The maintenance team of our core shop wants to build a hydraulic crane lifting gripper for its refractory wash line.
It must pick up a foundry core between its two ends, dip it, turn it to coat and drain it, and set it down.

1. We need about two a year.
2. It hangs on our two-fall chain hoist: 1000 kg, one swivel hook with a 40 mm bowl. Without jaws it may weigh 500 kg. Operators turn it by hand, a quarter turn each way.
3. Work and jaws together weigh up to 150 kg, with their centre up to 80 mm off the turning axis. They take up 550 to 950 mm between the jaw mounts and swing through a radius of 600 mm.
4. Our jaws register on a 50 mm spigot and a 10 mm dowel, and bolt on with six M12 on a 200 mm circle.
5. Grip: 4.5 kN at each end. The gap opens and closes at 60 mm/s.
6. Turning: endless, both ways, 11 rpm, 290 N m.
7. The turning axis goes up to 350 mm under a water-based, abrasive wash. The tank is 1.6 m long inside, and its rim stands 200 mm above the wash.
8. From the lowest point to the hook's seat: 1.8 m at most. Nothing may stand more than 250 mm above that seat.
9. It hangs within 2 degrees of level along its length at any opening, empty or loaded.
10. Our cabinet and pendant supply 400 V three-phase and 24 V. There is no oil line at the hoist.
11. If power fails or someone presses stop, the work stays gripped and stops turning. Operators are warned once the grip has fallen by a tenth.
12. Our fitters maintain it, so wear parts must come out without cutting.

We have a general fabrication and machine shop. Local suppliers cast, forge, mould, heat-treat, grind, plate and coat, and sell standard hydraulic and drive parts.

---

**What the grip does to a hanging frame**

The work hangs low and everything that must stay dry sits high, so the arm between them sets the loads. I put the turning axis 185 mm above the lowest point. The apron under the bridge starts at 860 mm, which leaves a free radius of 675 mm for work that needs 600. The guide rails lie at 1117 mm, 932 mm above the axis. A grip of 4.5 kN therefore puts 4.5 × 0.932 = 4.2 kN m into the top of each leg. That is far more than the weight does: 150 kg set 80 mm off the axis asks only 118 N m of the turning drive.

**Keeping it level under one hook**

The simplest layout has one fixed leg and one sliding leg. From 550 to 950 mm of gap, a sliding leg of about 140 kg moves 200 mm either side of its mean place and the work moves 100 mm. With 600 kg on the hook, the centre of mass shifts (140 × 200 + 150 × 100) / 600 = 72 mm. It lies roughly 0.8 m below the hook, so the gripper tilts by 5 degrees, and 2 are allowed. Both legs must move.

Two cylinders with a flow divider could do that, but a divider that errs by 3 % lets the legs drift 8 mm apart in one 275 mm stroke. I use one cylinder on leg B and a two-armed lever with two equal links, so that leg A mirrors it. The arms are 200 mm long and swing 43.5 degrees each side of the middle: 2 × 200 × sin 43.5° = 275 mm a leg, a gap of 500 to 1050 mm.

The cylinder is 50/25. Its ring area of 1473 mm² at 6.1 MPa pulls 9 kN, half for each leg. The lever's post takes the full 9 kN. At its 40 mm shoulder, 34 mm below the lever's mid-plane, that is 306 N m and about 49 MPa in C45. The post stands on a plate with 16 mm holes for M12 screws, so it can shift 2 mm each way before they are tightened. The links' rods have a right- and a left-hand thread, and turning them centres the legs.

**Rails that stay straight**

Each leg runs on four size 35 ball blocks, two a side, 146 mm apart. The grip's moment loads each with 4.2 / (2 × 0.146) = 14 kN across the rail. On leg B the link's push below the rails and the weight bring it to 16. Four M8 screws hold a block by friction with about 10 kN, so it would creep. M12 set screws in welded lugs take the load instead, and on the girder the rail sits in a 6 mm deep groove whose flanks do the same job.

For two machines a year the frame is welded from laser-cut sheet and sawn flat bar, with no tooling. Welding pulls it out of line, so whatever must be true is milled afterwards: the rail beds, the block seats and the spindle seats. The cross tubes between the girders are bolted, because a weld there would undo the milling.

The girders have 4 mm webs and 50 × 8 mm strips, 275 mm deep. Half the grip's moment, 2.1 kN m, over 267 mm between strips is 7.9 kN, or 25 MPa through a bolt hole. The top beam at the hoist's full tonne sees 9.8 × 578 / 4 = 1.4 kN m, at most 35 MPa in its top sheet beside the lifting boss.

The legs are folded 4 mm channels closed by a 5 mm plate. Just under the head of leg A, with the cover window cut out, 4.5 kN × 460 mm over a section modulus of 65 cm³ gives 32 MPa. S235 is enough.

**Turning under the wash**

A motor right behind the flange is the short way. It would put brake, valve and hoses under an abrasive wash and add some 200 mm to the submerged leg. I put a 100 cm³ orbital motor in the head of leg A and run a chain down inside the sealed column, 13 to 39 teeth. At 8 MPa the motor gives 127 N m; times three, at 76 % efficiency, that is 290 N m. The wheel's pitch radius is 79 mm, so the chain pulls 3.7 kN. The work's turning hangs on this chain, so I take duplex 08B, which breaks at about 31 kN. The motor sits on a plate that a jack screw moves through 20 mm. That exceeds the 12.7 mm that taking out two links gives back.

Each spindle runs in two 30210 taper roller bearings in a flanged housing that comes out as one cartridge. A V-ring, a narrow gap and two lip seals on a hardened stainless sleeve keep the wash out. At 0.6 m the pressure is no more than about 0.1 bar, even in a heavy wash; grit is the real enemy, and the sleeve can be replaced. Spindle and housing are nickel plated, the flanges are stainless 304, and the screws that go under are A4.

**Oil on board, and its weight**

With no oil line, the power pack travels too. On top of the bridge it would end about 380 mm above the hook's seat, and 250 is the limit. On leg A's head it ends about 80 mm above. There the motor's hoses hardly move, and only the two cylinder hoses must arch across to the bridge. Ten 10 mm steel plates on leg B, 33 kg in all, balance it. They travel with the leg, can be left off one by one, and hang 300 mm above the wash at full depth, clear of the rim.

The pack gives 3.8 L/min. That opens a leg at 32 mm/s and closes it at 43, throttled to 30. It turns the flange at 12.7 rpm before leakage. At the 9 MPa relief setting the oil takes 570 W, so a 0.75 kW motor will do if the pump is at least 76 % efficient; its maker must confirm that.

A pilot-operated check valve on the cylinder holds the grip, and a spring-applied brake holds the flange. Behind the check valve a 0.16 L accumulator with 4 MPa of gas makes up 11 cm³ of leakage before the pressure drops from 6.1 to 5.5 MPa. There a switch gives the alarm.

Four supply cables hang in loops to a terminal box on leg A. Elbow glands lead them outside the fender at the girder's end.

**Building and reaching it**

Weld, mill and paint first. The large sprocket goes aslant through the low window of column A, and the cartridge is pushed through it. Then come motor, chain and covers. The cross tubes join the girders, the rails go in, and the cradle with its lever is bolted underneath. The legs slide in from the ends and are screwed to their blocks; pack, weights and top beam follow. Covers, cartridge, motor and hoses unbolt, and the chain opens at a link.

**Against the brief**

- Volume: met; no piece needs a die or a mould of its own.
- Mass: I estimate 395 kg, and it may reach 450. Under 500 either way; to be weighed.
- Hoist: met; 450 kg and 150 of work make 600 of its 1000, and the ring's 13 mm bar fits the 40 mm bowl.
- Swivel: met; the cables allow about half a turn each way, for a quarter asked.
- Gap and swing: met, 500 to 1050 mm and 675 mm.
- Load: to be proof tested; 150 kg asks 118 of the 290 N m, and the two spindles share its 1.5 kN.
- Jaw mounts: met for the 50 mm spigot and the six M12 on 200 mm. Spigot and screws alone would let a jaw go on a sixth of a turn out, so a 10 mm stainless dowel is pressed 12 mm into each flange and stands out 8 mm, as far as the spigot. It sits midway between two screws on their circle; the buyer must still confirm that place.
- Grip: to be tested. The sum gives 4.49 kN before friction, so the reducing valve will need a little more than 6.1 MPa, and the alarm must be reset with it.
- Gap speed: to be timed; the pack's rated flow gives 64 mm/s opening, 7 % over the 60 asked, so opening must be throttled to 60, as closing is.
- Turning: to be tested; 11 rpm and 290 N m rest on assumed efficiencies. That speed leaves 0.5 L/min for leakage; if the motor loses more, the pack needs a larger pump. Endless both ways is met: no hose or cable reaches a spindle.
- Wash: the lowest point goes 535 mm under, and the legs are sealed for 600. To be leak tested.
- Tank: met; fully open, the submerged legs measure 1454 of the 1600 mm.
- Height: met, 1584 of 1800 mm to the hook's seat and about 80 of 250 mm above it.
- Level: to be tested; I estimate within a degree, and the plates trim it.
- Supply: met; the pump takes 400 V three-phase, valves and switches 24 V, and the oil is on board.
- Holding and alarm: holding is to be tested with the power cut. The warning is not met yet: the alarm sounds only while the cabinet's 24 V is live. Before release, a battery must be added that keeps the grip switch and its alarm working for as long as work may be left hanging. It belongs in the cabinet, and its size is still to be worked out: the gripper's switches draw 0.2 A, but the plant has yet to say what the cabinet's inputs and horn draw, and for how many hours.
- Service: to be tested. The seal sleeve sits tight against the spindle's head, leaves a puller no grip and must come off with heat; if that fails, it needs a puller groove. The motor's plate must be bedded in sealant again each time the chain is set.

Two weak spots stay open. One chain carries the turning load, and the brake sits on the motor's side of it: should it break, the work swings free. A lock on leg A's spindle must be worked out. The legs' handles dip into the wash at full depth and must move above it. 
Two more I can't accept either, and both must change before release. The gripper can't stand on its feet and needs a rack off the hook. That rack must be built and delivered with it, and hold it by the bridge so that it can't tip, at the 450 kg it may reach. Still to be worked out are its seats, which must clear the stops and the switch flags under the girders, and the spread of its feet. The gaps between legs and cradle can crush a hand and are guarded only by hold-to-run buttons. Guards must keep hands out of them at every opening and still let the jaw mounts close to 550 mm. There about 30 mm are left between a leg and the cradle's bearers, and 280 fully open, so the guards must fold or slide and clear the links; how is still to be worked out. The model doesn't have these changes yet: it still lacks the alarm's battery, the spindle's lock, the higher handles, the rack and these guards.

design.py (build123d, millimetres) builds the pieces and their assembly, and ends with product, the parts list, where each made piece names the folder of its shop programs. Its other words: bodies: what moves as one, the first standing still; joins: how the copies of a body hold; joints: a tree, each at 0 in the pose drawn; stops: copies that meet at the end of a range; loops: pins that close a linkage; couples: gears, screws, belts and cables; cables: drawn only; order: each copy with the way it comes from, and how far; show: about six seconds of the product at work; stands: false if it is held, hung or bolted down; mounted: what a wall, door or bench holds; carries: the load of its use; yearly: how many are made in a year; spec: the ratings, loads, sizes and flows of such a product; turn: leaves its place by turning; drives: what moves each axis; tools: tool points with their payload. Part 1 of 4:

FILE: design.py
"""Crane-hung hydraulic gripper: two legs slide together under a truss bridge and turn the work between two flanges.

x runs across the bridge, y along it from the driven leg A to the idle leg B, z up. It is drawn shut.
"""
import math

from build123d import *


def sin(degrees):
    return math.sin(math.radians(degrees))


def cos(degrees):
    return math.cos(math.radians(degrees))


def polar(radius, degrees):
    return radius * cos(degrees), radius * sin(degrees)


def ring(circle, count, first=0):
    return [polar(circle / 2, first + 360 * k / count) for k in range(count)]


def either(*values):
    return [side * v for v in values for side in (-1, 1)]


CLEAR = {4: 4.5, 5: 5.5, 6: 6.6, 8: 9, 10: 11, 12: 13.5}  # clearance holes
COARSE = {4: 0.7, 5: 0.8, 6: 1, 8: 1.25, 10: 1.5, 12: 1.75, 16: 2, 24: 3}  # pitches
SINK_M4 = 9  # countersink for ISO 10642 M4
WASHER = {8: (16, 8.4, 1.6), 10: (20, 10.5, 2), 12: (24, 13, 2.5)}  # ISO 7089: outside, bore, thickness
WELD_GAP = 0.15  # round a plate that is let into another

# Girders
HALF_LENGTH, KNEE_Y = 730, 458
GIRDER_Z, GIRDER_H, GIRDER_END_H = 1090, 275, 197
WEB_X, WEB_T = 260, 4
STRIP_W, STRIP_T, STRIP_R = 50, 8, 12
STRIP_X = WEB_X + WEB_T + STRIP_W / 2
OUTER_X = WEB_X + WEB_T + STRIP_W
TOP_Z = GIRDER_Z + GIRDER_H
END_STRIP_H = GIRDER_END_H - STRIP_T + 0.3  # up to the corner of the sloping top strip
RIB_T, RIB_HOLE, RIB_PITCH = 5, 32, 46
RIBS = {"End": (566, 47, 195, 4), "Knee": (553, 109, 266, 5), "Long": (252, 52, 324.5, 7),  # foot y, angle, length, holes
        "Middle": (240, 118, 290.5, 6), "Apron": (8, 47, 286, 6)}
GUSSET_T, GUSSET_LAP, KNEE_PLATE, CORNER_GUSSET, TOP_GUSSET = 3, 4, (66, 42), 48, 32
NODE_PLATE, NODE_FEET, NODE_TOP = (58, 40, 34), (246, 559), 115  # base, tip, height; where the ribs meet the strips
EDGE_STRIP, EDGE_SPAN, EDGE_SCREWS = (16, 3), (245, 720), (385, 540, 695)
EDGE_X = OUTER_X - EDGE_STRIP[0] / 2
CROSS_TUBE, CROSS_Y, CROSS_Z = (80, 60, 4), 110, 1144  # bolted in, so that no weld follows the milling of the rail beds
CROSS_MID = CROSS_Z + CROSS_TUBE[1] / 2
TUBE_END, TUBE_END_WINDOW, TUBE_END_SCREWS = (132, 70, 11), (70, 44), [(y, z) for y in either(53) for z in either(17)]
VENT = 6
HORN_W, HORN_T, HORN_R = 50, 10, 12
HORN_LINE = [(28, 164), (36, 129), (0, 43), (0, -71), (-122, -210)]  # outward from the girder's end, up from its underside
HORN_SCREWS = (14, 31)

# Size 35 profile rails, tapped from below, and their high ball blocks
RAIL_Z, RAIL_L, RAIL_W, RAIL_H, RAIL_PITCH, RAIL_TAP = 1117, 1440, 34, 29, 80, 17
RAIL_SCREWS = [RAIL_PITCH * (k - 8.5) for k in range(18)]
BLOCK_W, BLOCK_H, BLOCK_UNDER, BLOCK_STEEL, BLOCK_CAP, BLOCK_WIPER = 70, 55, 7.5, 80, 13, 3
BLOCK_HOLES, BLOCK_TAP, RAIL_HOLE = 50, 12, 10
BED_PITCH, BED_L, BED_W, BED_T = RAIL_L / 3, 470, 46, 10  # three beds carry each rail, and are milled in line after welding
GROOVE_W, GROOVE_DEPTH, GROOVE_CHAMFER = RAIL_W + 0.05, 6, 0.5  # the flanks take the rail's side load
BED_X = WEB_X - BED_T
RAIL_X = BED_X + GROOVE_DEPTH
CROSS_HALF = BED_X - TUBE_END[2]
SHIM_T = 1  # ground at assembly to the width between the milled seats
JACK_LUG, JACK_AT, JACK_SCREW, JACK_GAP = (40, 26, 16), 12, (12, 20), 2  # set screws take the grip's moment on the blocks

# Top beam and the hook
BEAM_W, BEAM_H, BEAM_SOLE_T, BEAM_T, BEAM_WEB_Y = 200, 85, 10, 4, 80
BEAM_WEB_H = BEAM_H - BEAM_SOLE_T - BEAM_T
BEAM_HOLES, BEAM_HOLE, BEAM_END_HOLES, BEAM_END_LEG = (122, 184, 246), 48, 42, 52
BEAM_SCREW_Y = 40
BOSS_D, BOSS_H, BOSS_THREAD, BOSS_TAP = 70, 87, 24, 42  # takes the M24 hoist ring
BOSS_TOP = TOP_Z + BEAM_SOLE_T + BOSS_H
LINK_BAR, LINK_R, LINK_SIDE, LINK_RISE = 13, 25, 44, 59
HOOK_BAR, HOOK_R, HOOK_NECK, LATCH_W, LATCH_AT = 28, 34, 92, 26, (24, 74)
HOOK_Z = BOSS_TOP + LINK_RISE + LINK_SIDE + LINK_R - LINK_BAR / 2 + HOOK_R - HOOK_BAR / 2  # the middle of the hook's bowl
HOOK_BLOCK = (136, 80, 172)
LOAD_WIRE, LOAD_PITCH, LOAD_LINKS, FALL_X = 7, 20, 23, 28

# Cradle under the bridge
APRON_Z, APRON_HALF, APRON_T = 860, 234, 4
APRON_H = GIRDER_Z - APRON_Z
APRON_X = WEB_X + WEB_T - APRON_T
APRON_BOLTS = either(62, 168)
FLOOR_Z, FLOOR_T, FLOOR_R = 887, 3, 4
BEARER, BEARER_Y, BEARER_Z = (80, 20), 170, 929
PIVOT_T, PIVOT_X, PIVOT_HALF, PIVOT_NOTCH = 15, (-125, 165), 174, (65, 105)  # carries the lever's post
PIVOT_Z = BEARER_Z + BEARER[1]
PIVOT_SCREW_X, PIVOT_SCREW_Y, PIVOT_SCREW_HOLE = (-95, 135), 150, 16

# Centring lever and links
POST_FOOT, POST_FOOT_T, POST_CIRCLE, POST_PILOT, POST_PILOT_H, POST_COLLAR, POST_D = 110, 12, 86, 25, 12, 60, 40
LINK_Z, FORK_GAP, FORK_T = 1025, 22, 12
HUB_D, HUB_BORE, HUB_H = 70, 48, 62
BUSH_L, BUSH_FLANGE, BUSH_FLANGE_T = 25, 58, 3
BUSH_SEAT, POST_SEAT = HUB_BORE + 0.08, POST_D - 0.14  # the bush closes by about 0.07 as it is pressed in
POST_JOURNAL = HUB_H + 2 * BUSH_FLANGE_T + 0.4
POST_SHOULDER = LINK_Z - HUB_H / 2 - BUSH_FLANGE_T - PIVOT_Z - PIVOT_T
LEVER_R, LEVER_ANGLE, LEVER_WAIST, LEVER_TIP = 200, 43.5, 50, 22
TRAVEL = 275
PIN_D, PIN_HEAD, PIN_GROOVE, PIN_PLAY, CLIP_T = 16, (24, 4), 12, 0.8, 1.3
PIN_GRIP = FORK_GAP + 2 * FORK_T
EYE_W, EYE_D, EYE_REACH, EYE_THREAD = 21, 42, 64, 28  # rod end SI 16
ROD_D, ROD_IN, ROD_THREAD, ROD_RELIEF, ROD_ROOT = 22, 22, 38, 4, 13
TRIM_PIN, TRIM_ANGLE, SLEEVE_L = (-50, -BEARER_Y), 15, 10
ANCHOR_GRIP = PIVOT_Z + PIVOT_T - FLOOR_Z - SLEEVE_L

# Clamp cylinder 50/25 x 280
CYLINDER_Z, CYLINDER_PINS, CYLINDER_D, CYLINDER_BORE, PISTON_ROD = 1104, 450, 60, 50, 25
CYLINDER_PORTS, CHAMBER, PISTON_L, OVERTRAVEL = (55, 360), 45, 40, 2.5  # the piston bottoms when a buffer has given a sixth of its height
CHAMBER_END = CHAMBER + PISTON_L + TRAVEL + 2 * OVERTRAVEL
GRIP_BLOCK, GRIP_BLOCK_AT, ACCUMULATOR_AT = (60, 46, 90), (26, 330), 305  # on the rod side's port
GRIP_PORT, GRIP_PORT_DEPTH, GRIP_STUB = 14, 15, 12  # M14 x 1.5, ISO 6149
LUG_RISE, LUG_BASE, LUG_HOLE = CROSS_Z - CYLINDER_Z, 60, PIN_D + 0.25  # no drill reaches these lugs once they are welded
ROD_LUG_TAIL, ROD_LUG_SLOPE = 100, 30  # the rod's lugs stand on both the inner plate and the column's outer wall

# Legs: y from the outer face inward, z from the floor
LEG_Y, SOLE_Z, SHEET, SHEET_R, PLATE = 440, 65, 4, 6, 5  # inner plates and soles are of the thicker plate
COLUMN_X, COLUMN_D, CHEEK_X, CHEEK_Y = 125, 105, 190, 12
ROOM_X, ROOM_D, ROOM_Z = COLUMN_X - SHEET, COLUMN_D - PLATE, SOLE_Z + PLATE
SLOPE_FOOT, SLOPE_HEAD, HEAD_D = 645, 990, 240
CHEEK_FOOT, CHEEK_RISE = {"A": SLOPE_FOOT, "B": 140}, 58
CHEEK_ANGLE = math.degrees(math.atan2(CHEEK_RISE, CHEEK_X - COLUMN_X))
CHEEK_SOLE = (4, 84)  # from and to, along the slant
CHEEK_VENT, LEG_DRAIN = (50, 21), (80, 60)  # each cheek vents and drains into its column, and the column through a plug in its sole
DECK_Z, DECK_T, DECK_L = 1058, 6, 260
DECK_TOP = DECK_Z + DECK_T
EAR_TUBE, EAR_L, EAR_CAP_T, EAR_ACCESS = (50, 100, 4), 250, 3, 25
CARRIAGE_Z, CARRIAGE_H, CARRIAGE_L, BLOCK_SPAN = 1040, 130, 256, 146  # two blocks a side
CARRIAGE_T, BLOCK_SEAT_W = 12, BLOCK_W + 2  # the seat is milled once the leg is welded
BLOCK_SEAT_T = RAIL_X - BLOCK_H - SHIM_T - CHEEK_X
CARRIAGE_HOLES = [(y + dy, dz) for y in either(BLOCK_SPAN / 2) for dy in either(BLOCK_HOLES / 2) for dz in either(BLOCK_HOLES / 2)]
LUG_X, LUG_REACH, LUG_W = 160, 55, 56  # for the links
POCKET_X, POCKET_Z, POCKET_D, POCKET_T, POCKET_GLAND = 80, 985, 36, 4, (20, 19)
LOOP_ROD, LOOP_W, LOOP_H, LOOP_R, FOOT_Y = 10, 115, 60, 20, 20  # the feet guard the soles; the gripper stays on the hook and can't stand on them
HANDLES = {"A": (30, 480), "B": (60, 562)}
COVER_W, COVER_T, GASKET_LIP, COVER_EDGE, WINDOW_EDGE = 164, 4, 4, 9, 18
GASKET_T, FOAM_T, RUBBER_T = 2, 3, 2.5  # as squeezed; closed-cell foam for the covers and NBR for the oil, as cut
LONG_COVER, LOW_COVER, INNER_COVER = (308, 818, 5), (80, 300, 3), (310, 586, 3)  # from z, to z, screws a side
INNER_COVER_W, INNER_ARCH, INNER_ARCH_Z, COVER_STRIP_W = 228, 65, 580, 20
CAP_D, CAP_CIRCLE, CAP_BORE = 146, 118, 96

# Counterweight on leg B's outer face. It travels with the leg and balances the drive, power pack and oil on leg A
WEIGHT, WEIGHT_COUNT, WEIGHT_Z, WEIGHT_STUDS = (200, 210, 10), 10, 940, (70, 75)
WEIGHT_BAR, STUD_L, STUD_IN = (25, 180, 12), 140, 11

# Spindle cartridge: z from the flange's face into the leg
AXIS_Z, FLANGE_Y = 185, 190
FLANGE_D, FLANGE_T, JAW_CIRCLE, HUB_CIRCLE, FLANGE_SINK = 240, 22, 200, 124, (18, 11)
DOWEL, DOWEL_L, DOWEL_DEPTH, DOWEL_VENT, JAW_SPIGOT, JAW_SPIGOT_H = 10, 20, 11, 6, 50, 8
HEAD_DIA, HEAD_END, SEAL_LAND, SLEEVE_BORE = 150, 38, 65, 54
BEARING_D, BEARING_OD, CONE_W, CUP_W, BEARING_T = 50, 90, 20, 17, 21.75  # ISO 355 bearing 30210
BEARING_SEAT, FRONT_CONE, REAR_CUP = BEARING_D + 0.02, 62, 90
REAR_CONE = REAR_CUP + BEARING_T
WHEEL_SEAT, WHEEL_END, CAM_T, NUT_THREAD, SPINDLE_END = 48, 146, 8, 45, 166
WHEEL_KEY, WHEEL_KEY_AT, KEYWAY_DEPTH = (14, 9, 36), 132.5, 5.5  # DIN 6885 A
THREAD_ROOT, THREAD_RELIEF, TAB_SLOT = 42.7, 3, (6, 20)  # the slot takes the tab washer: width, floor from the axis
GREASE_BORE, GREASE_CROSS, GREASE_AT = 9, 5, 87
HOUSING_FRONT, HOUSING_D, HOUSING_FLANGE, HOUSING_RIM, HOUSING_CIRCLE = 31, 180, (55, 70), 218, 200
HOUSING_SPIGOT, HOUSING_END, HOUSING_RECESS, HOUSING_WAIST, HOUSING_TAIL = 120, 110, 40, 80, (106, 86)
ORING_AT, ORING_GROOVE, SEAL_W, SEAL_AT = 78, (115.2, 4), 8, 57
SLEEVE_NOSE, SLEEVE_NOSE_ANGLE = 4.5, 20  # leads the seals' lips on, ISO 6194
SEAT_D, SPIGOT_D, SEAT_TAP = 223, HOUSING_SPIGOT - 0.1, 12
SEAT_T = FLANGE_Y - COLUMN_D - HOUSING_FLANGE[1]

# Chain drive 08B-2 and orbital motor
CHAIN_PITCH, CHAIN_ROLLER, CHAIN_PLATE, CHAIN_ROWS, CHAIN_ROOM, CHAIN_LINKS = 12.7, 8.5, 11, 13.9, 7.8, 154
BIG_TEETH, SMALL_TEETH, CHAIN_CENTRES, CHAIN_AT = 39, 13, 811, 123
BIG_R, SMALL_R = (CHAIN_PITCH / 2 / sin(180 / teeth) for teeth in (BIG_TEETH, SMALL_TEETH))
CHAIN_LEAN = math.degrees(math.asin((BIG_R - SMALL_R) / CHAIN_CENTRES))
MOTOR_Z = AXIS_Z + CHAIN_CENTRES
MOTOR_SPIGOT, MOTOR_BOLTS, MOTOR_SHAFT, MOTOR_FLANGE_T, MOTOR_L = 82.55, 106.4, 25, 16, 200  # SAE A two-bolt flange
MOTOR_FLANGE_D, MOTOR_PORTS, MOTOR_PORT_AT, PINION_SPAN = 96, (55, 81), 162, (20, 56)
MOTOR_VALVE, MOTOR_VALVE_AT, BRAKE_PIPE_AT = (50, 40, 90), (44, 150), 115  # flanged on the motor's side
MOTOR_SLIDE = (-2, 18)  # the motor's plate is jacked up to tension the chain, by more than the 12.7 that two links give back
NUT_PLATE_X, NUT_PLATE_Z, NUT_PLATE_T, NUT_PLATE_GAP = 98, (-62, 54), 12, 2
PLATE_SCREWS = [(x, z) for x in either(82) for z in (-28, 36)]
PAD_T, PAD_LAP, PAD_WINDOW, PAD_WINDOW_RISE = 10, 10, 64, 8  # the small sprocket passes the window
NOTCH_X, NOTCH_Z = NUT_PLATE_X + NUT_PLATE_GAP, NUT_PLATE_Z[0] + MOTOR_SLIDE[0] - NUT_PLATE_GAP
MOTOR_Y = ROOM_D + NUT_PLATE_T
MOTOR_JACK_LUG, MOTOR_JACK_L, MOTOR_JACK_Z = (40, 30, 16), 60, NOTCH_Z - 6
MOTOR_JACK_AT = MOTOR_Y + MOTOR_FLANGE_T / 2 - COLUMN_D
GUIDE_D, GUIDE_L, GUIDE_X, GUIDE_Z, GUIDE_TAP = 74, 80, 78, 888, 30  # keep the slack strand from whipping
CAM_R, CAM_LOBE, SENSOR_L, SENSOR_GAP = 36, 56, 60, 2
SENSOR_Y = FLANGE_Y - WHEEL_END - CAM_T / 2
SENSOR_PAD, SENSOR_SCREW_Z, SENSOR_SCREW_GAP, BRACKET_Z, BRACKET_T = (30, 50, 10), 352, 22, 280, 4

# Stops, switch and cable ways
BUFFER_D, BUFFER_H, BUFFER_Z = 20, 15, 1076
STOP_X, STRIKER = STRIP_X - 10, (25, 80, 20)  # the striker covers a buffer's whole face
STOP_LUG = (STOP_X - STRIKER[0] / 2 - CHEEK_X - CARRIAGE_T, STRIKER[1], 10)
STOP_Y = APRON_HALF + 2 * BUFFER_H + STRIKER[1] + TRAVEL
STOP_BLOCK, STOP_SCREWS = (25, 25, 72), (645, 675)
HANGERS, FLAG_BAR, FLAG_BAR_Y, FLAG_BAR_Z, FLAG_BAR_X = (455, STOP_SCREWS[0]), (60, 20, 2), (-722, -300), 1025, -275
FLAG, FLAG_T, FLAG_HOLE, FLAG_SCREW = (75, 75), 5, (24, 14), 40  # a second screw keeps each flag from turning
FLAG_BASE, FLAG_TONGUE = 48, 28  # only the tongue reaches over the switch, which so signals at the ends of the travel
SWITCH_Y, SWITCH_SCREWS = 32, (924, 954)
BOX, BOX_Y, BOX_Z, BOX_WALL, BOX_SCREW_GAP = (110, 160, 53), 120, 915, 3, 70  # the terminal box passes inside the horn
GLAND, GLAND_PITCH, CABLE_D, PLUG = 16, 24, 8, 16
ELBOW_RISE, ELBOW_REACH = 14, 30  # elbow glands behind the box lead the cable loops outside the horn
GRIP_LEAD, LEAD_CLIP_X, GROMMET_HOLE, GROMMET_Y = 6, 190, 10, -570  # the grip switch's lead is clipped up clear of the lever, and runs in the flag bar
RELIEF, RELIEF_Y = (44, 110, 5), -675
EARTH_LUG, LEG_EARTH, BRIDGE_EARTH = (18, 1), (85, 750), 62  # earth screws on leg A and on the relief plate

# Oil tank and power pack, in leg A's coordinates
TANK, TANK_H, TANK_T, TANK_R, TANK_Y = 256, 224, 2, 3, DECK_L / 2
TANK_FOOT, TANK_FOOT_X, TANK_SCREW_Y = (20, 10), 65, (21, 190)
TANK_FLOOR, TANK_DRAIN, DRAIN_D, DRAIN_TAP = 66, (-90, 95), 26, 14  # 6.5 L stand over the raised floor and drain through the deck
DRAIN_L = TANK_FLOOR + TANK_T + DECK_T
FRONT_SCREWS = [(x, z) for z in (58, 186) for x in either(113)]  # under the floor and over the oil
CLIP_REACH, CLIP_BORE, CLIP_TAB = 13, 9.5, 2
RIM_T, RIM_IN, LID_T, LID_SCREW = 6, 206, 5, 114  # the rim lies inside the walls
LID_SCREWS = [(x, y) for x in (-LID_SCREW, 0, LID_SCREW) for y in (-LID_SCREW, 0, LID_SCREW) if x or y]
LID_Z = DECK_TOP + TANK_H + GASKET_T
PACK_Z = LID_Z + LID_T
PUMP_AT, PUMP_HOLE, STACK_AT = (55, 45), 84, (55, -75)  # from the lid's middle
MANIFOLD, MANIFOLD_X, MANIFOLD_PORTS = (116, 208, 50), 46, (25, *MOTOR_PORTS)
PORT_ELBOW_OUT, PORT_ELBOW_L, PORT_ELBOW_LEAN = 40, 40, 30  # the motor's hoses bow sideways behind the tank, and so follow its slide
MANIFOLD_SCREWS = [(x, y) for x in (4, 88) for y in (-85, -15, 92)]
BREATHER_AT, FILLER, LEVEL_AT = (-80, 75), 24, (-85, -80)
PORT_BLOCK_H, PORT_BLOCK_D, MODULE, VALVE_H, COIL_D = 100, 58, (62, 46), 42, 40
MODULES = (30, 35, 38, 30, 38)  # heights, from the port block up

LEVER_PIN = Vector(*polar(LEVER_R, LEVER_ANGLE), LINK_Z)
LEG_PIN = Vector(LUG_X, HEAD_D + LUG_REACH - LEG_Y, LINK_Z)
LINK_L = (LEVER_PIN - LEG_PIN).length
ROD_L = round(LINK_L - 2 * (EYE_REACH - ROD_IN))
TRIM_END = (TRIM_PIN[0] + LINK_L * cos(TRIM_ANGLE), TRIM_PIN[1] + LINK_L * sin(TRIM_ANGLE))
BASE = (Align.CENTER, Align.CENTER, Align.MIN)
HANG = (Align.CENTER, Align.CENTER, Align.MAX)


# Sketches that several pieces share

def folded(line, thickness, radius):
    """The section of a sheet folded along its middle line, with that inside radius."""
    points = [Vector(*p) for p in line]
    ways = [(b - a).normalized() for a, b in zip(points, points[1:])]
    outline, corners = [], []
    for side in (1, -1):
        edge = []
        for point, before, after in zip(points, [ways[0], *ways], [*ways, ways[-1]]):
            mitre = (before + after).cross(Vector(0, 0, -side)) / (1 + before.dot(after))
            edge.append(point + mitre * thickness / 2)
            if turn := before.cross(after).Z:
                corners.append((edge[-1], radius if turn * side > 0 else radius + thickness))
        outline += edge[::-side]
    with BuildSketch() as section:
        Polygon(*outline, align=None)
        for corner, size in corners:
            fillet(section.vertices().sort_by_distance(corner)[0], size)
    return section.sketch


def turned(profile):
    """Half the section of a round piece, from (diameter, z) corners; a third number chamfers that corner."""
    with BuildSketch(Plane.XZ) as section:
        Polygon(*[(d / 2, z) for d, z in chamfered(profile)], align=None)
    return section.sketch


def chamfered(profile):
    corners = []
    for before, (d, z, *size), after in zip([profile[-1], *profile], profile, [*profile[1:], profile[0]]):
        for other in (before, after) if size else ():
            way = Vector(other[0] / 2 - d / 2, other[1] - z).normalized() * size[0]
            corners.append((d + 2 * way.X, z + way.Y))
        corners += [] if size else [(d, z)]
    return corners


def anticlockwise(points):
    area = sum(a[0] * b[1] - a[1] * b[0] for a, b in zip(points, [*points[1:], points[0]]))
    return points if area > 0 else points[::-1]


def mirrored(half):
    return anticlockwise([*half, *[(-x, y) for x, y in reversed(half)]])


def tube_section(width, height, wall):
    with BuildSketch() as section:
        RectangleRounded(width, height, 2 * wall)
        RectangleRounded(width - 2 * wall, height - 2 * wall, wall, mode=Mode.SUBTRACT)
    return section.sketch


def tap_drill(size, pitch=None):
    return math.ceil((size - (pitch or COARSE[size])) * 10 - 1e-6) / 10


def blind_tap(size, length):
    """A blind thread; its drill goes two pitches deeper."""
    Hole(size / 2, length)
    Hole(tap_drill(size) / 2, length + 2 * COARSE[size])


def cover_screws(width, cover):
    """Screws round a cover, from its middle."""
    low, high, count = cover
    x, y = width / 2 - COVER_EDGE, (high - low) / 2 - COVER_EDGE
    return [(side, y * (2 * k / (count - 1) - 1)) for k in range(count) for side in either(x)] + [(0, -y), (0, y)]


def middle(cover):
    return (cover[0] + cover[1]) / 2


def window(width, cover):
    with BuildSketch() as opening:
        RectangleRounded(width - 2 * WINDOW_EDGE, cover[1] - cover[0] - 2 * WINDOW_EDGE, 8)
    return opening.sketch


# Girders

def make_girder_web():
    with BuildPart() as web:
        with BuildSketch():
            Polygon(*mirrored([(HALF_LENGTH, 0), (HALF_LENGTH, GIRDER_END_H), (KNEE_Y, GIRDER_H)]), align=None)
        extrude(amount=WEB_T)
        with Locations([(y, RAIL_Z - GIRDER_Z) for y in RAIL_SCREWS]):
            Hole(RAIL_HOLE / 2)
    return web.part


BED_HOLES = [(y, 0) for y in RAIL_SCREWS if abs(y) < BED_L / 2]
BED_EARS = [(y, CROSS_MID - RAIL_Z) for y in either(CROSS_Y)]
BED_TAPS = [(y + dy, z + dz) for y, z in BED_EARS for dy, dz in TUBE_END_SCREWS]


def bed_blank(ears):
    with BuildSketch() as blank:
        Rectangle(BED_L, BED_W)
        if ears:
            with Locations(BED_EARS):  # the cross tubes' seats
                Rectangle(*TUBE_END[:2])
                RectangleRounded(*TUBE_END_WINDOW, 8, mode=Mode.SUBTRACT)
    return blank.sketch


def make_rail_bed(ears=False):
    with BuildPart() as bed:
        extrude(bed_blank(ears), BED_T)
        with Locations((0, 0, BED_T)):
            Box(BED_L, GROOVE_W, GROOVE_DEPTH, align=HANG, mode=Mode.SUBTRACT)
        chamfer(bed.edges(Select.LAST).filter_by(Axis.X).group_by(Axis.Z)[-1].sort_by(lambda e: abs(e.center().Y))[:2], GROOVE_CHAMFER)
        with Locations(BED_HOLES):
            Hole(CLEAR[8] / 2)
        if ears:
            with Locations(BED_TAPS):
                Hole(10 / 2)
    return bed.part


def make_top_strip():
    slope = math.degrees(math.atan2(GIRDER_H - GIRDER_END_H, HALF_LENGTH - KNEE_Y))
    half = STRIP_T / 2
    knee = (KNEE_Y - half * sin(slope / 2) / cos(slope / 2), -half)
    end = (HALF_LENGTH - half * sin(slope), GIRDER_END_H - GIRDER_H - half * cos(slope))
    with BuildPart() as strip:
        extrude(Plane.YZ * folded([(-end[0], end[1]), (-knee[0], knee[1]), knee, end], STRIP_T, STRIP_R), STRIP_W / 2, both=True)
        with Locations([(0, y) for y in either(BEAM_SCREW_Y)]):
            Hole(CLEAR[10] / 2)
    return strip.part


BOTTOM_STRIP_TAPS = {8: [(STOP_X - STRIP_X, y) for y in either(HANGERS[0], *STOP_SCREWS)], 5: [(EDGE_X - STRIP_X, y) for y in either(*EDGE_SCREWS)]}


def make_bottom_strip():
    with BuildPart() as strip:
        Box(STRIP_W, 2 * (HALF_LENGTH - STRIP_T), STRIP_T, align=BASE)
        with Locations([(0, y) for y in APRON_BOLTS]):
            Hole(CLEAR[10] / 2)
        for size, taps in BOTTOM_STRIP_TAPS.items():
            with Locations(taps):
                Hole(size / 2)
    return strip.part


def make_edge_strip():
    with BuildPart() as strip:
        with Locations((0, sum(EDGE_SPAN) / 2)):
            Box(EDGE_STRIP[0], EDGE_SPAN[1] - EDGE_SPAN[0], EDGE_STRIP[1], align=HANG)
        with Locations([(0, y) for y in EDGE_SCREWS]):
            Hole(CLEAR[5] / 2)
    return strip.part


def make_end_strip():
    with BuildPart() as strip:
        Box(STRIP_W, END_STRIP_H, STRIP_T, align=(Align.CENTER, Align.MIN, Align.MIN))
        with Locations([(0, z) for z in HORN_SCREWS]):
            Hole(8 / 2)
    return strip.part


def make_rib(kind):
    length, holes = RIBS[kind][2:]
    with BuildPart() as rib:
        Box(length, STRIP_W, RIB_T)
        with GridLocations(RIB_PITCH, 0, holes, 1):
            Hole(RIB_HOLE / 2)
    return rib.part


def make_knee_plate():
    width, height = KNEE_PLATE
    with BuildPart() as plate:
        with BuildSketch():
            Polygon((-width / 2, -height), (width / 2, -height), (width / 2, -9), (0, 0), (-width / 2, 0), align=None)
        extrude(amount=GUSSET_T / 2, both=True)
    return plate.part


def make_node_plate():
    base, tip, height = NODE_PLATE
    with BuildPart() as plate:
        with BuildSketch():
            Polygon(*mirrored([(base / 2, 0), (tip / 2, height)]), align=None)
        extrude(amount=GUSSET_T / 2, both=True)
    return plate.part


LEAD_CLIP_TAP = (LEAD_CLIP_X, 0, -CROSS_TUBE[1] / 2)


def make_cross_tube():
    with BuildPart() as tube:
        extrude(Plane.YZ * tube_section(*CROSS_TUBE), CROSS_HALF, both=True)
        with Locations((CROSS_HALF / 2, 0, -CROSS_TUBE[1] / 2)):
            Hole(VENT / 2, 2 * CROSS_TUBE[2])
        with Locations(LEAD_CLIP_TAP):
            Hole(4 / 2, 2 * CROSS_TUBE[2])
    return tube.part


def make_tube_end(thickness=TUBE_END[2]):
    with BuildPart() as plate:
        with BuildSketch():
            RectangleRounded(*TUBE_END[:2], 5)
            RectangleRounded(*TUBE_END_WINDOW, 8, mode=Mode.SUBTRACT)
        extrude(amount=thickness)
        with Locations(TUBE_END_SCREWS):
            Hole(CLEAR[10] / 2)
    return plate.part


def make_cylinder_lug():
    with BuildPart() as lug:
        with BuildSketch():
            Circle(LUG_BASE / 2)
            Rectangle(LUG_BASE, LUG_RISE, align=(Align.CENTER, Align.MAX))
        extrude(amount=FORK_T / 2, both=True)
        Hole(LUG_HOLE / 2)
    return lug.part


def make_rod_lug():
    shoulder = polar(LUG_BASE / 2, 90 - ROD_LUG_SLOPE)
    tail = (ROD_LUG_TAIL, shoulder[1] - (ROD_LUG_TAIL - shoulder[0]) * sin(ROD_LUG_SLOPE) / cos(ROD_LUG_SLOPE))
    with BuildPart() as lug:
        with BuildSketch():
            Circle(LUG_BASE / 2)
            Polygon((-LUG_BASE / 2, 0), (-LUG_BASE / 2, -LUG_RISE), (ROD_LUG_TAIL, -LUG_RISE), tail, shoulder, align=None)
        extrude(amount=FORK_T / 2, both=True)
        Hole(LUG_HOLE / 2)
    return lug.part


def make_horn():
    with BuildPart() as horn:
        extrude(Plane.YZ * folded(HORN_LINE, HORN_T, HORN_R), HORN_W / 2, both=True)
        with Locations([Plane.XZ.shift_origin((0, 0, z)) for z in HORN_SCREWS]):
            Hole(CLEAR[8] / 2, HORN_T)
    return horn.part


# Top beam

def make_beam_sole():
    with BuildPart() as sole:
        with BuildSketch():
            RectangleRounded(2 * OUTER_X, BEAM_W, 8)
            with Locations([(x, 0) for x in either(BEAM_HOLES[0] + 30)]):
                SlotOverall(180, 90, mode=Mode.SUBTRACT)  # drains the beam
        extrude(amount=BEAM_SOLE_T)
        with GridLocations(2 * STRIP_X, 2 * BEAM_SCREW_Y, 2, 2):
            Hole(10 / 2)
    return sole.part


def make_beam_top():
    with BuildPart() as top:
        with BuildSketch():
            RectangleRounded(2 * OUTER_X, BEAM_W, 8)
        extrude(amount=BEAM_T)
        Hole(BOSS_D / 2 + WELD_GAP)
    return top.part


def make_beam_web():
    with BuildPart() as web:
        Box(2 * (OUTER_X - BEAM_T), BEAM_WEB_H, BEAM_T)
        with Locations([(x, 0) for x in either(*BEAM_HOLES)]):
            Hole(BEAM_HOLE / 2)
    return web.part


def make_beam_end():
    x, y = -BEAM_T / 2, (BEAM_W - BEAM_T) / 2
    with BuildPart() as end:
        extrude(folded([(-BEAM_END_LEG, -y), (x, -y), (x, y), (-BEAM_END_LEG, y)], BEAM_T, SHEET_R), BEAM_WEB_H / 2, both=True)
        with Locations([Plane.YZ.shift_origin((0, y, 0)) for y in either(BEAM_END_HOLES)]):
            Hole(BEAM_HOLE / 2, 2 * BEAM_T)
    return end.part


BOSS_PROFILE = [(0, 0), (BOSS_D, 0, 1), (BOSS_D, BOSS_H, 2), (0, BOSS_H)]


def make_lifting_boss():
    with BuildPart() as boss:
        revolve(turned(BOSS_PROFILE), Axis.Z)
        with Locations((0, 0, BOSS_H)):
            blind_tap(BOSS_THREAD, BOSS_TAP)
    return boss.part


# Cradle

def make_apron_web():
    with BuildPart() as web:
        Box(2 * APRON_HALF, APRON_H, APRON_T, align=(Align.CENTER, Align.MIN, Align.MIN))
    return web.part


def make_apron_strip(drilled):
    with BuildPart() as strip:
        Box(STRIP_W, 2 * (APRON_HALF - STRIP_T), STRIP_T, align=BASE)
        if drilled:
            with Locations([(0, y) for y in APRON_BOLTS]):
                Hole(CLEAR[10] / 2)
    return strip.part


def make_apron_post():
    with BuildPart() as post:
        Box(STRIP_W, APRON_H, STRIP_T, align=(Align.CENTER, Align.MIN, Align.MIN))
        with Locations((STOP_X - STRIP_X, BUFFER_Z - APRON_Z)):
            Hole(6 / 2)
    return post.part


def make_corner_gusset(size):
    with BuildPart() as gusset:
        with BuildSketch():
            Polygon((0, 0), (size, 0), (size, STRIP_T), (STRIP_T, size), (0, size), align=None)
        extrude(amount=GUSSET_T / 2, both=True)
    return gusset.part


def make_cradle_floor():
    y, z = APRON_HALF - FLOOR_T / 2, -FLOOR_T / 2
    lip = APRON_Z - FLOOR_Z
    with BuildPart() as floor:
        extrude(Plane.YZ * folded([(-y, lip), (-y, z), (y, z), (y, lip)], FLOOR_T, FLOOR_R), APRON_X, both=True)
        with Locations(TRIM_PIN):
            Hole(PIN_D / 2 + 0.25)
    return floor.part


def make_bearer(front):
    with BuildPart() as bearer:
        Box(2 * APRON_X, *BEARER, align=BASE)
        with Locations([(x, (BEARER_Y - PIVOT_SCREW_Y) * (1 if front else -1)) for x in PIVOT_SCREW_X]):
            Hole(12 / 2)
        if front:
            with Locations((TRIM_PIN[0], 0)):
                Hole(PIN_D / 2)
    return bearer.part


def make_pivot_plate():
    (left, right), (notch_x, notch_y), ear = PIVOT_X, PIVOT_NOTCH, 28
    side = [(left, PIVOT_HALF), (-notch_x, PIVOT_HALF), (-notch_x, notch_y), (notch_x, notch_y), (notch_x, PIVOT_HALF), (right, PIVOT_HALF)]
    trim_ear = [(right, TRIM_END[1] - ear), (TRIM_END[0] + ear, TRIM_END[1] - ear), (TRIM_END[0] + ear, TRIM_END[1] + ear), (right, TRIM_END[1] + 2 * ear)]
    with BuildPart() as plate:
        with BuildSketch() as outline:  # the notches make room for the orbital motor
            Polygon(*[(x, -y) for x, y in side], *trim_ear, *reversed(side), align=None)
            fillet(outline.vertices(), 8)
        extrude(amount=PIVOT_T)
        Hole(POST_PILOT / 2)
        with Locations(ring(POST_CIRCLE, 4, 45)):
            Hole(10 / 2)
        with Locations([(x, y) for x in PIVOT_SCREW_X for y in either(PIVOT_SCREW_Y)]):
            Hole(PIVOT_SCREW_HOLE / 2)
        with Locations(TRIM_END):
            Hole(PIN_D / 2)
    return plate.part


# Centring lever and links

POST_TOP, POST_TAP = POST_SHOULDER + POST_JOURNAL, 26
POST_PROFILE = [(0, -POST_PILOT_H), (POST_PILOT - 0.04, -POST_PILOT_H, 1), (POST_PILOT - 0.04, 0), (POST_FOOT, 0, 0.5), (POST_FOOT, POST_FOOT_T, 1),
                (POST_COLLAR, POST_FOOT_T), (POST_COLLAR, POST_SHOULDER, 0.5), (POST_SEAT, POST_SHOULDER),
                (POST_SEAT, POST_TOP, 1), (0, POST_TOP)]


def make_pivot_post():
    with BuildPart() as post:
        revolve(turned(POST_PROFILE), Axis.Z)
        with Locations((0, 0, POST_TOP)):
            blind_tap(10, POST_TAP)
        with Locations(ring(POST_CIRCLE, 4, 45)):
            Hole(CLEAR[10] / 2)
    return post.part


def make_washer_plate(outside, bore, thickness):
    with BuildPart() as washer:
        Cylinder(outside / 2, thickness, align=BASE)
        Hole(bore / 2)
    return washer.part


def make_post_washer():
    return make_washer_plate(BUSH_FLANGE, CLEAR[10], 4)


def make_lever_plate():
    lean = math.degrees(math.asin((LEVER_WAIST - LEVER_TIP) / LEVER_R))
    waist, tip = polar(LEVER_WAIST, 90 - lean), polar(LEVER_TIP, 90 - lean)
    with BuildPart() as plate:
        with BuildSketch():
            Circle(LEVER_WAIST)
            with PolarLocations(0, 2):
                Polygon((waist[0], -waist[1]), (LEVER_R + tip[0], -tip[1]), (LEVER_R + tip[0], tip[1]), waist, align=None)
            with PolarLocations(LEVER_R, 2):
                Circle(LEVER_TIP)
        extrude(amount=FORK_T / 2, both=True)
        Hole(HUB_D / 2 + WELD_GAP)
        with PolarLocations(LEVER_R, 2):
            Hole(PIN_D / 2)
    return plate.part


HUB_PROFILE = [(HUB_BORE, 0, 1), (HUB_D, 0, 1), (HUB_D, HUB_H, 1), (HUB_BORE, HUB_H, 1)]
BUSH_PROFILE = [(POST_D, -BUSH_FLANGE_T, 1), (BUSH_FLANGE, -BUSH_FLANGE_T), (BUSH_FLANGE, 0), (BUSH_SEAT, 0),
                (BUSH_SEAT, BUSH_L, 1), (POST_D, BUSH_L, 0.5)]
ROD_PROFILE = [(0, -ROD_L / 2), (16, -ROD_L / 2, 1.5), (16, ROD_THREAD - ROD_L / 2), (ROD_ROOT, ROD_THREAD - ROD_L / 2),
               (ROD_ROOT, ROD_THREAD + ROD_RELIEF - ROD_L / 2), (ROD_D, ROD_THREAD + ROD_RELIEF - ROD_L / 2, 0.5)]
ROD_PROFILE += [(d, -z, *size) for d, z, *size in reversed(ROD_PROFILE)]
ROD_TOMMY = 8


def make_lever_hub():
    with BuildPart() as hub:
        revolve(turned(HUB_PROFILE), Axis.Z)
        with Locations(Plane.XZ.shift_origin((0, 0, HUB_H / 2))):  # greases both bushes
            Cylinder(NIPPLE_TAP[0] / 2, HUB_D, align=BASE, mode=Mode.SUBTRACT)
    return hub.part


def make_lever_bush():
    with BuildPart() as bush:
        revolve(turned(BUSH_PROFILE), Axis.Z)
    return bush.part


def make_link_rod():
    with BuildPart() as rod:
        revolve(turned(ROD_PROFILE), Axis.Z)
        with Locations(Plane.YZ):
            Hole(ROD_TOMMY / 2)
    return rod.part


def pin_profile(grip):
    d, groove = PIN_D - 0.06, -grip - PIN_PLAY
    return [(0, groove - 5), (d, groove - 5, 1), (d, groove - CLIP_T - 0.1), (PIN_GROOVE, groove - CLIP_T - 0.1), (PIN_GROOVE, groove), (d, groove),
            (d, 0), (PIN_HEAD[0], 0), (*PIN_HEAD, 0.5), (0, PIN_HEAD[1])]


def make_pin(grip):
    with BuildPart() as pin:
        revolve(turned(pin_profile(grip)), Axis.Z)
    return pin.part


def sleeve_profile(outside, bore, length):
    return [(bore, 0, 0.5), (outside, 0, 0.5), (outside, length, 0.5), (bore, length, 0.5)]


ANCHOR_SLEEVE = (24, 16.5, SLEEVE_L)
HANGER_SLEEVE = (16, CLEAR[8], GIRDER_Z - FLAG_BAR_Z - FLAG_BAR[2])  # stands on the flag bar's lower wall
SPINDLE_SPACER = (60, BEARING_D + 0.1, WHEEL_END + CAM_T - REAR_CONE)
SEAT_PROFILE = [(HOUSING_SPIGOT, 0, 1.5), (SEAT_D, 0, 0.5), (SEAT_D, SEAT_T, 0.5), (HOUSING_SPIGOT, SEAT_T, 0.5)]  # leads the O-ring in


def make_sleeve(sizes):
    with BuildPart() as sleeve:
        revolve(turned(sleeve_profile(*sizes)), Axis.Z)
    return sleeve.part


# Legs

def column_taps():
    return [(x, z + middle(cover)) for cover in (LONG_COVER, LOW_COVER) for x, z in cover_screws(COVER_W, cover)]


def make_column(leg):
    x, y = COLUMN_X - SHEET / 2, SHEET / 2
    with BuildPart() as column:
        extrude(Plane.XY.offset(ROOM_Z) * folded([(-x, ROOM_D), (-x, y), (x, y), (x, ROOM_D)], SHEET, SHEET_R), DECK_Z - ROOM_Z, dir=(0, 0, 1))
        with BuildSketch(Plane.XZ):
            for cover in (LONG_COVER, LOW_COVER):
                with Locations((0, middle(cover))):
                    add(window(COVER_W, cover))
            with Locations(column_taps()):
                Circle(4 / 2)
            if leg == "A":
                with Locations((0, DECK_Z)):
                    RectangleRounded(2 * POCKET_X, 2 * (DECK_Z - POCKET_Z), 6)
                with Locations([(x, GUIDE_Z) for x in either(GUIDE_X)]):
                    Circle(CLEAR[8] / 2)
        extrude(amount=-SHEET, mode=Mode.SUBTRACT)
        with Locations(Plane.YZ.shift_origin((0, CHEEK_VENT[0], CHEEK_FOOT[leg] - CHEEK_RISE + CHEEK_VENT[1]))):
            Hole(VENT / 2)
    return column.part


def make_inner_plate(leg):
    foot = CHEEK_FOOT[leg]
    wing = [(CHEEK_X, foot)] + [(CHEEK_X, SLOPE_FOOT)] * (foot < SLOPE_FOOT)
    with BuildPart() as plate:
        with BuildSketch():
            Polygon(*mirrored([(COLUMN_X, ROOM_Z), (COLUMN_X, foot - CHEEK_RISE), *wing, (ROOM_X - WELD_GAP, SLOPE_FOOT), (ROOM_X - WELD_GAP, DECK_Z)]), align=None)
            with Locations((0, AXIS_Z)):
                Circle(HOUSING_SPIGOT / 2 + 4, mode=Mode.SUBTRACT)
            if leg == "A":
                with Locations((0, DECK_Z)):  # the motor's plate slides in this notch
                    RectangleRounded(2 * NOTCH_X, 2 * (DECK_Z - MOTOR_Z - NOTCH_Z), 6, mode=Mode.SUBTRACT)
            else:
                with Locations((0, middle(INNER_COVER))):
                    add(window(INNER_COVER_W, INNER_COVER), mode=Mode.SUBTRACT)
                    with Locations(cover_screws(INNER_COVER_W, INNER_COVER)):
                        Circle(4 / 2, mode=Mode.SUBTRACT)
        extrude(amount=PLATE)
    return plate.part


def make_leg_sole():
    with BuildPart() as sole:
        with BuildSketch() as outline:
            Rectangle(2 * COLUMN_X, COLUMN_D, align=(Align.CENTER, Align.MIN))
            fillet(outline.vertices().group_by(Axis.Y)[0], SHEET + SHEET_R)
        extrude(amount=PLATE)
        with Locations(LEG_DRAIN):
            Hole(PLUG / 2)
    return sole.part


SWITCH_CHEEK_TAPS = [(SWITCH_Y, z) for z in SWITCH_SCREWS] + [(BOX_Y + y, BOX_Z) for y in either(BOX_SCREW_GAP / 2)] + [LEG_EARTH]


def make_cheek_plate(leg, tapped=False):
    foot = CHEEK_FOOT[leg]
    skirt = [(ROOM_D, foot), (ROOM_D, SLOPE_FOOT)] * (foot < SLOPE_FOOT)
    with BuildPart() as plate:
        with BuildSketch():
            Polygon((CHEEK_Y, foot), *skirt, (COLUMN_D, SLOPE_FOOT), (HEAD_D, SLOPE_HEAD), (HEAD_D, DECK_Z), (CHEEK_Y, DECK_Z), align=None)
        extrude(amount=SHEET)
        if tapped:
            with Locations(SWITCH_CHEEK_TAPS):
                Hole(5 / 2)
    return plate.part


def make_cheek_wall():
    # Carries the column's side on into the head; so deep a channel would strike the brake's ram
    with BuildPart() as wall:
        with BuildSketch():
            Polygon((ROOM_D, SLOPE_FOOT), (COLUMN_D, SLOPE_FOOT), (HEAD_D, SLOPE_HEAD), (HEAD_D, DECK_Z), (ROOM_D, DECK_Z), align=None)
        extrude(amount=SHEET)
    return wall.part


def make_cheek_front(leg):
    foot, width = CHEEK_FOOT[leg], CHEEK_X - COLUMN_X
    with BuildPart() as front:
        with BuildSketch():
            Polygon((0, foot - CHEEK_RISE), (width, foot), (width - SHEET, foot), (width - SHEET, DECK_Z), (0, DECK_Z), align=None)
        extrude(amount=SHEET / 2, both=True)
    return front.part


def make_cheek_back():
    lean, half = math.degrees(math.atan2(HEAD_D - COLUMN_D, SLOPE_HEAD - SLOPE_FOOT)), SHEET / 2
    line = [(COLUMN_D - half * cos(lean), SLOPE_FOOT + half * sin(lean)), (HEAD_D - half, SLOPE_HEAD + half * sin(lean / 2) / cos(lean / 2)), (HEAD_D - half, DECK_Z)]
    with BuildPart() as back:
        extrude(Plane.YZ * folded(line, SHEET, SHEET_R), (CHEEK_X - SHEET - COLUMN_X) / 2, both=True)
    return back.part


def make_cheek_sole():
    with BuildPart() as sole:
        Box(CHEEK_SOLE[1] - CHEEK_SOLE[0], ROOM_D - CHEEK_Y - SHEET, SHEET, align=BASE)
    return sole.part


def make_deck(leg):
    with BuildPart() as deck:
        with BuildSketch():
            Rectangle(2 * CHEEK_X, DECK_L, align=(Align.CENTER, Align.MIN))
            if leg == "A":
                with Locations((0, ROOM_D)):  # outside the column: the motor's flange and plate rise into it
                    RectangleRounded(2 * NOTCH_X, NUT_PLATE_T + MOTOR_FLANGE_T + NUT_PLATE_GAP, 2, align=(Align.CENTER, Align.MIN), mode=Mode.SUBTRACT)
                with Locations((TANK_DRAIN[0], TANK_Y + TANK_DRAIN[1])):
                    Circle(DRAIN_D / 2 + 2, mode=Mode.SUBTRACT)
                with Locations([(x, y) for x in either(TANK_FOOT_X) for y in TANK_SCREW_Y]):
                    Circle(CLEAR[8] / 2, mode=Mode.SUBTRACT)
        extrude(amount=DECK_T)
    return deck.part


EAR_Z = DECK_TOP + EAR_TUBE[1] / 2


def make_ear_tube():
    with BuildPart() as tube:
        extrude(Plane.XZ * tube_section(*EAR_TUBE), EAR_L / 2, both=True)
        with Locations([Plane.YZ.shift_origin((0, y, z + RAIL_Z - EAR_Z)) for y, z in CARRIAGE_HOLES]):  # a socket reaches the block bolts
            Hole(EAR_ACCESS / 2)
    return tube.part


def make_ear_cap():
    with BuildPart() as cap:
        with BuildSketch():
            RectangleRounded(*EAR_TUBE[:2], 3)
        extrude(amount=EAR_CAP_T)
    return cap.part


def make_carriage_plate():
    with BuildPart() as plate:
        with Locations((0, CARRIAGE_Z + CARRIAGE_H / 2 - RAIL_Z)):
            Box(CARRIAGE_L, CARRIAGE_H, CARRIAGE_T, align=BASE)
        with Locations((0, 0, BLOCK_SEAT_T)):
            Box(CARRIAGE_L, BLOCK_SEAT_W, CARRIAGE_T, align=BASE, mode=Mode.SUBTRACT)
        with Locations(CARRIAGE_HOLES):
            Hole(CLEAR[8] / 2)
    return plate.part


def make_block_shim():
    with BuildPart() as shim:
        Box(BLOCK_SPAN + BLOCK_STEEL, BLOCK_W, SHIM_T, align=BASE)
        with Locations(CARRIAGE_HOLES):
            Hole(RAIL_HOLE / 2)
    return shim.part


def make_jack_lug(sizes, hole_at):
    with BuildPart() as lug:
        Box(*sizes, align=(Align.CENTER, Align.MIN, Align.MIN))
        with Locations((0, hole_at)):
            Hole(JACK_SCREW[0] / 2)
    return lug.part


def make_link_lug():
    with BuildPart() as lug:
        with BuildSketch():
            Circle(LUG_W / 2)
            Rectangle(LUG_W, LUG_REACH, align=(Align.CENTER, Align.MAX))
        extrude(amount=FORK_T / 2, both=True)
        Hole(PIN_D / 2)
    return lug.part


def make_stop_lug():
    with BuildPart() as lug:
        Box(*STOP_LUG)
    return lug.part


def make_striker():
    with BuildPart() as striker:
        Box(*STRIKER)
    return striker.part


WEIGHT_HOLES = [(x, z) for x in either(WEIGHT_STUDS[0]) for z in either(WEIGHT_STUDS[1])]


def make_counterweight():
    with BuildPart() as plate:
        with BuildSketch():
            RectangleRounded(*WEIGHT[:2], 10)
        extrude(amount=WEIGHT[2])
        with Locations(WEIGHT_HOLES):
            Hole(12 / 2)
    return plate.part


def make_weight_bar():
    with BuildPart() as bar:
        Box(*WEIGHT_BAR, align=BASE)
        with GridLocations(0, 2 * WEIGHT_STUDS[1], 1, 2):
            Hole(10 / 2)
    return bar.part


def make_pocket():
    y, z = POCKET_D + POCKET_T / 2, -POCKET_T / 2
    with BuildPart() as pocket:
        extrude(Plane.YZ * folded([(SHEET, z), (y, z), (y, DECK_Z - POCKET_Z)], POCKET_T, POCKET_T), ROOM_X - WELD_GAP, both=True)
        chamfer(pocket.edges().filter_by(Axis.Z).group_by(Axis.Y)[0], SHEET_R)
        with Locations(POCKET_GLAND):
            Hole(GLAND / 2, POCKET_T)
    return pocket.part


def make_loop():
    """A foot or a handle."""
    with BuildPart() as loop:
        with BuildLine(Plane.XZ) as path:
            FilletPolyline((-LOOP_W / 2, 0), (-LOOP_W / 2, LOOP_H), (LOOP_W / 2, LOOP_H), (LOOP_W / 2, 0), radius=LOOP_R)
        with BuildSketch(Plane.XY.shift_origin((-LOOP_W / 2, 0, 0))):
            Circle(LOOP_ROD / 2)
        sweep(path=path.line)
    return loop.part


def make_seat_ring():
    with BuildPart() as seat:
        revolve(turned(SEAT_PROFILE), Axis.Z)
        with Locations([Plane.XY.reverse().shift_origin((x, y, 0)) for x, y in ring(HOUSING_CIRCLE, 8, 22.5)]):
            Hole(8 / 2, SEAT_TAP)
            Hole(tap_drill(8) / 2, SEAT_TAP + 2)
    return seat.part

def make_motor_pad():
    with BuildPart() as pad:
        with BuildSketch():
            with Locations((0, NOTCH_Z - PAD_LAP)):
                Rectangle(2 * (NOTCH_X + PAD_LAP), DECK_Z - MOTOR_Z - NOTCH_Z + PAD_LAP, align=(Align.CENTER, Align.MIN))
            with Locations((0, (MOTOR_SLIDE[0] + PAD_WINDOW_RISE) / 2)):
                SlotCenterToCenter(PAD_WINDOW_RISE - MOTOR_SLIDE[0], PAD_WINDOW, rotation=90, mode=Mode.SUBTRACT)
        extrude(amount=PAD_T)
        with Locations(PLATE_SCREWS):
            Hole(10 / 2)
    return pad.part


MOTOR_SEAT = MOTOR_SPIGOT + 0.05  # SAE A spigot


def make_nut_plate(bore=MOTOR_SEAT):
    """Carries the motor, and slides with it on the pad."""
    with BuildPart() as plate:
        with BuildSketch():
            with Locations((0, sum(NUT_PLATE_Z) / 2)):
                RectangleRounded(2 * NUT_PLATE_X, NUT_PLATE_Z[1] - NUT_PLATE_Z[0], 10)
            with Locations([(x, z - sum(MOTOR_SLIDE) / 2) for x, z in PLATE_SCREWS]):
                SlotCenterToCenter(MOTOR_SLIDE[1] - MOTOR_SLIDE[0], CLEAR[10], rotation=90, mode=Mode.SUBTRACT)
        extrude(amount=NUT_PLATE_T)
        Hole(bore / 2)
        with GridLocations(MOTOR_BOLTS, 0, 2, 1):
            Hole(12 / 2)
    return plate.part


def make_sensor_pad():
    with BuildPart() as pad:
        Box(*SENSOR_PAD, align=BASE)
        with GridLocations(0, SENSOR_SCREW_GAP, 1, 2):
            Hole(5 / 2)
    return pad.part


# Covers, each on a white gasket that shows round it

def cover_outline(width, cover, lip=0):
    with BuildSketch() as outline:
        RectangleRounded(width + 2 * lip, cover[1] - cover[0] + 2 * lip, 3 + lip)
    return outline.sketch


def make_cover(cover):
    with BuildPart() as plate:
        extrude(cover_outline(COVER_W, cover), COVER_T)
        with Locations([(x, y, COVER_T) for x, y in cover_screws(COVER_W, cover)]):
            CounterSinkHole(CLEAR[4] / 2, SINK_M4 / 2, counter_sink_angle=90)
        if cover == LOW_COVER:
            with Locations((0, AXIS_Z - middle(cover))):
                Hole(CAP_BORE / 2)
                with Locations(ring(CAP_CIRCLE, 4)):
                    Hole(4 / 2)
    return plate.part


def make_gasket(width, cover):
    with BuildPart() as gasket:
        extrude(cover_outline(width, cover, GASKET_LIP), FOAM_T)
        extrude(window(width, cover), FOAM_T, mode=Mode.SUBTRACT)
        with Locations(cover_screws(width, cover)):
            Hole(CLEAR[4] / 2)
    return gasket.part


def make_inner_cover():
    with BuildPart() as plate:
        with BuildSketch():
            add(cover_outline(INNER_COVER_W, INNER_COVER))
            with Locations((0, INNER_ARCH_Z - middle(INNER_COVER))):
                Circle(INNER_ARCH)
        extrude(amount=GUSSET_T)
        with Locations(cover_screws(INNER_COVER_W, INNER_COVER)):
            Hole(CLEAR[4] / 2)
    return plate.part


def make_cover_strip():
    with BuildPart() as strip:
        Box(INNER_COVER_W, COVER_STRIP_W, COVER_T, align=BASE)
        with GridLocations(INNER_COVER_W / 2 - COVER_EDGE, 0, 3, 1):
            Hole(CLEAR[4] / 2)
    return strip.part


def make_bearing_cap():
    with BuildPart() as cap:
        Cylinder(CAP_D / 2, COVER_T, align=BASE)
        with Locations([(x, y, COVER_T) for x, y in ring(CAP_CIRCLE, 4)]):
            CounterSinkHole(CLEAR[4] / 2, SINK_M4 / 2, counter_sink_angle=90)
    return cap.part


def make_cap_gasket():
    with BuildPart() as gasket:
        Cylinder(CAP_D / 2 + GASKET_LIP, FOAM_T, align=BASE)
        Hole(CAP_BORE / 2)
        with Locations(ring(CAP_CIRCLE, 4)):
            Hole(CLEAR[4] / 2)
    return gasket.part


# Spindle cartridge

FRONT_CUP = FRONT_CONE + BEARING_T
HOUSING_OUTSIDE = [(HOUSING_D, HOUSING_FRONT, 2), (HOUSING_D, HOUSING_FLANGE[0]), (HOUSING_RIM, HOUSING_FLANGE[0], 1), (HOUSING_RIM, HOUSING_FLANGE[1], 0.5),
                   (SPIGOT_D, HOUSING_FLANGE[1]), (SPIGOT_D, ORING_AT - ORING_GROOVE[1] / 2), (ORING_GROOVE[0], ORING_AT - ORING_GROOVE[1] / 2),
                   (ORING_GROOVE[0], ORING_AT + ORING_GROOVE[1] / 2), (SPIGOT_D, ORING_AT + ORING_GROOVE[1] / 2), (SPIGOT_D, HOUSING_TAIL[1], 1),
                   HOUSING_TAIL, (HOUSING_TAIL[0], HOUSING_END, 1)]
HOUSING_INSIDE = [(BEARING_OD, HOUSING_END, 1), (BEARING_OD, REAR_CUP), (HOUSING_WAIST, REAR_CUP), (HOUSING_WAIST, FRONT_CUP), (BEARING_OD, FRONT_CUP),
                  (BEARING_OD, HOUSING_RECESS, 1), (HEAD_DIA + 2, HOUSING_RECESS), (HEAD_DIA + 2, HOUSING_FRONT, 0.5)]


def make_spindle_housing():
    with BuildPart() as housing:
        revolve(turned(HOUSING_OUTSIDE + HOUSING_INSIDE), Axis.Z)
        with Locations(ring(HOUSING_CIRCLE, 8, 22.5)):
            Hole(CLEAR[8] / 2)
    return housing.part


THREAD_FROM, SLEEVE_SEAT = WHEEL_END + CAM_T, SLEEVE_BORE + 0.05
SEAL_SLEEVE_L, NOSE_TAPER = FRONT_CONE - HEAD_END, 2 * sin(SLEEVE_NOSE_ANGLE) / cos(SLEEVE_NOSE_ANGLE)
SEAL_SLEEVE_PROFILE = [(SLEEVE_BORE, 0, 0.5), (SEAL_LAND, 0, 0.5), (SEAL_LAND, SEAL_SLEEVE_L - SLEEVE_NOSE),
                       (SEAL_LAND - SLEEVE_NOSE * NOSE_TAPER, SEAL_SLEEVE_L), (SLEEVE_BORE, SEAL_SLEEVE_L, 0.5)]
SPINDLE_PROFILE = [(0, -JAW_SPIGOT_H), (JAW_SPIGOT - 0.06, -JAW_SPIGOT_H, 1.5), (JAW_SPIGOT - 0.06, FLANGE_T), (HEAD_DIA, FLANGE_T, 1), (HEAD_DIA, HEAD_END, 1),
                   (SLEEVE_SEAT, HEAD_END), (SLEEVE_SEAT, FRONT_CONE - 1, 1), (BEARING_SEAT, FRONT_CONE - 1), (BEARING_SEAT, REAR_CONE - 1, 0.5),
                   (WHEEL_SEAT - 0.04, REAR_CONE - 1), (WHEEL_SEAT - 0.04, THREAD_FROM - THREAD_RELIEF, 0.5), (THREAD_ROOT, THREAD_FROM - THREAD_RELIEF),
                   (THREAD_ROOT, THREAD_FROM), (NUT_THREAD, THREAD_FROM), (NUT_THREAD, SPINDLE_END, 1.2), (0, SPINDLE_END)]
JAW_TAP, NIPPLE_TAP = (16, 30), (10, 10)
DOWEL_AT, JAW_DOWEL_AT = polar(HUB_CIRCLE / 2, 270), polar(JAW_CIRCLE / 2, 90)


def make_seal_sleeve():
    with BuildPart() as sleeve:
        revolve(turned(SEAL_SLEEVE_PROFILE), Axis.Z)
    return sleeve.part
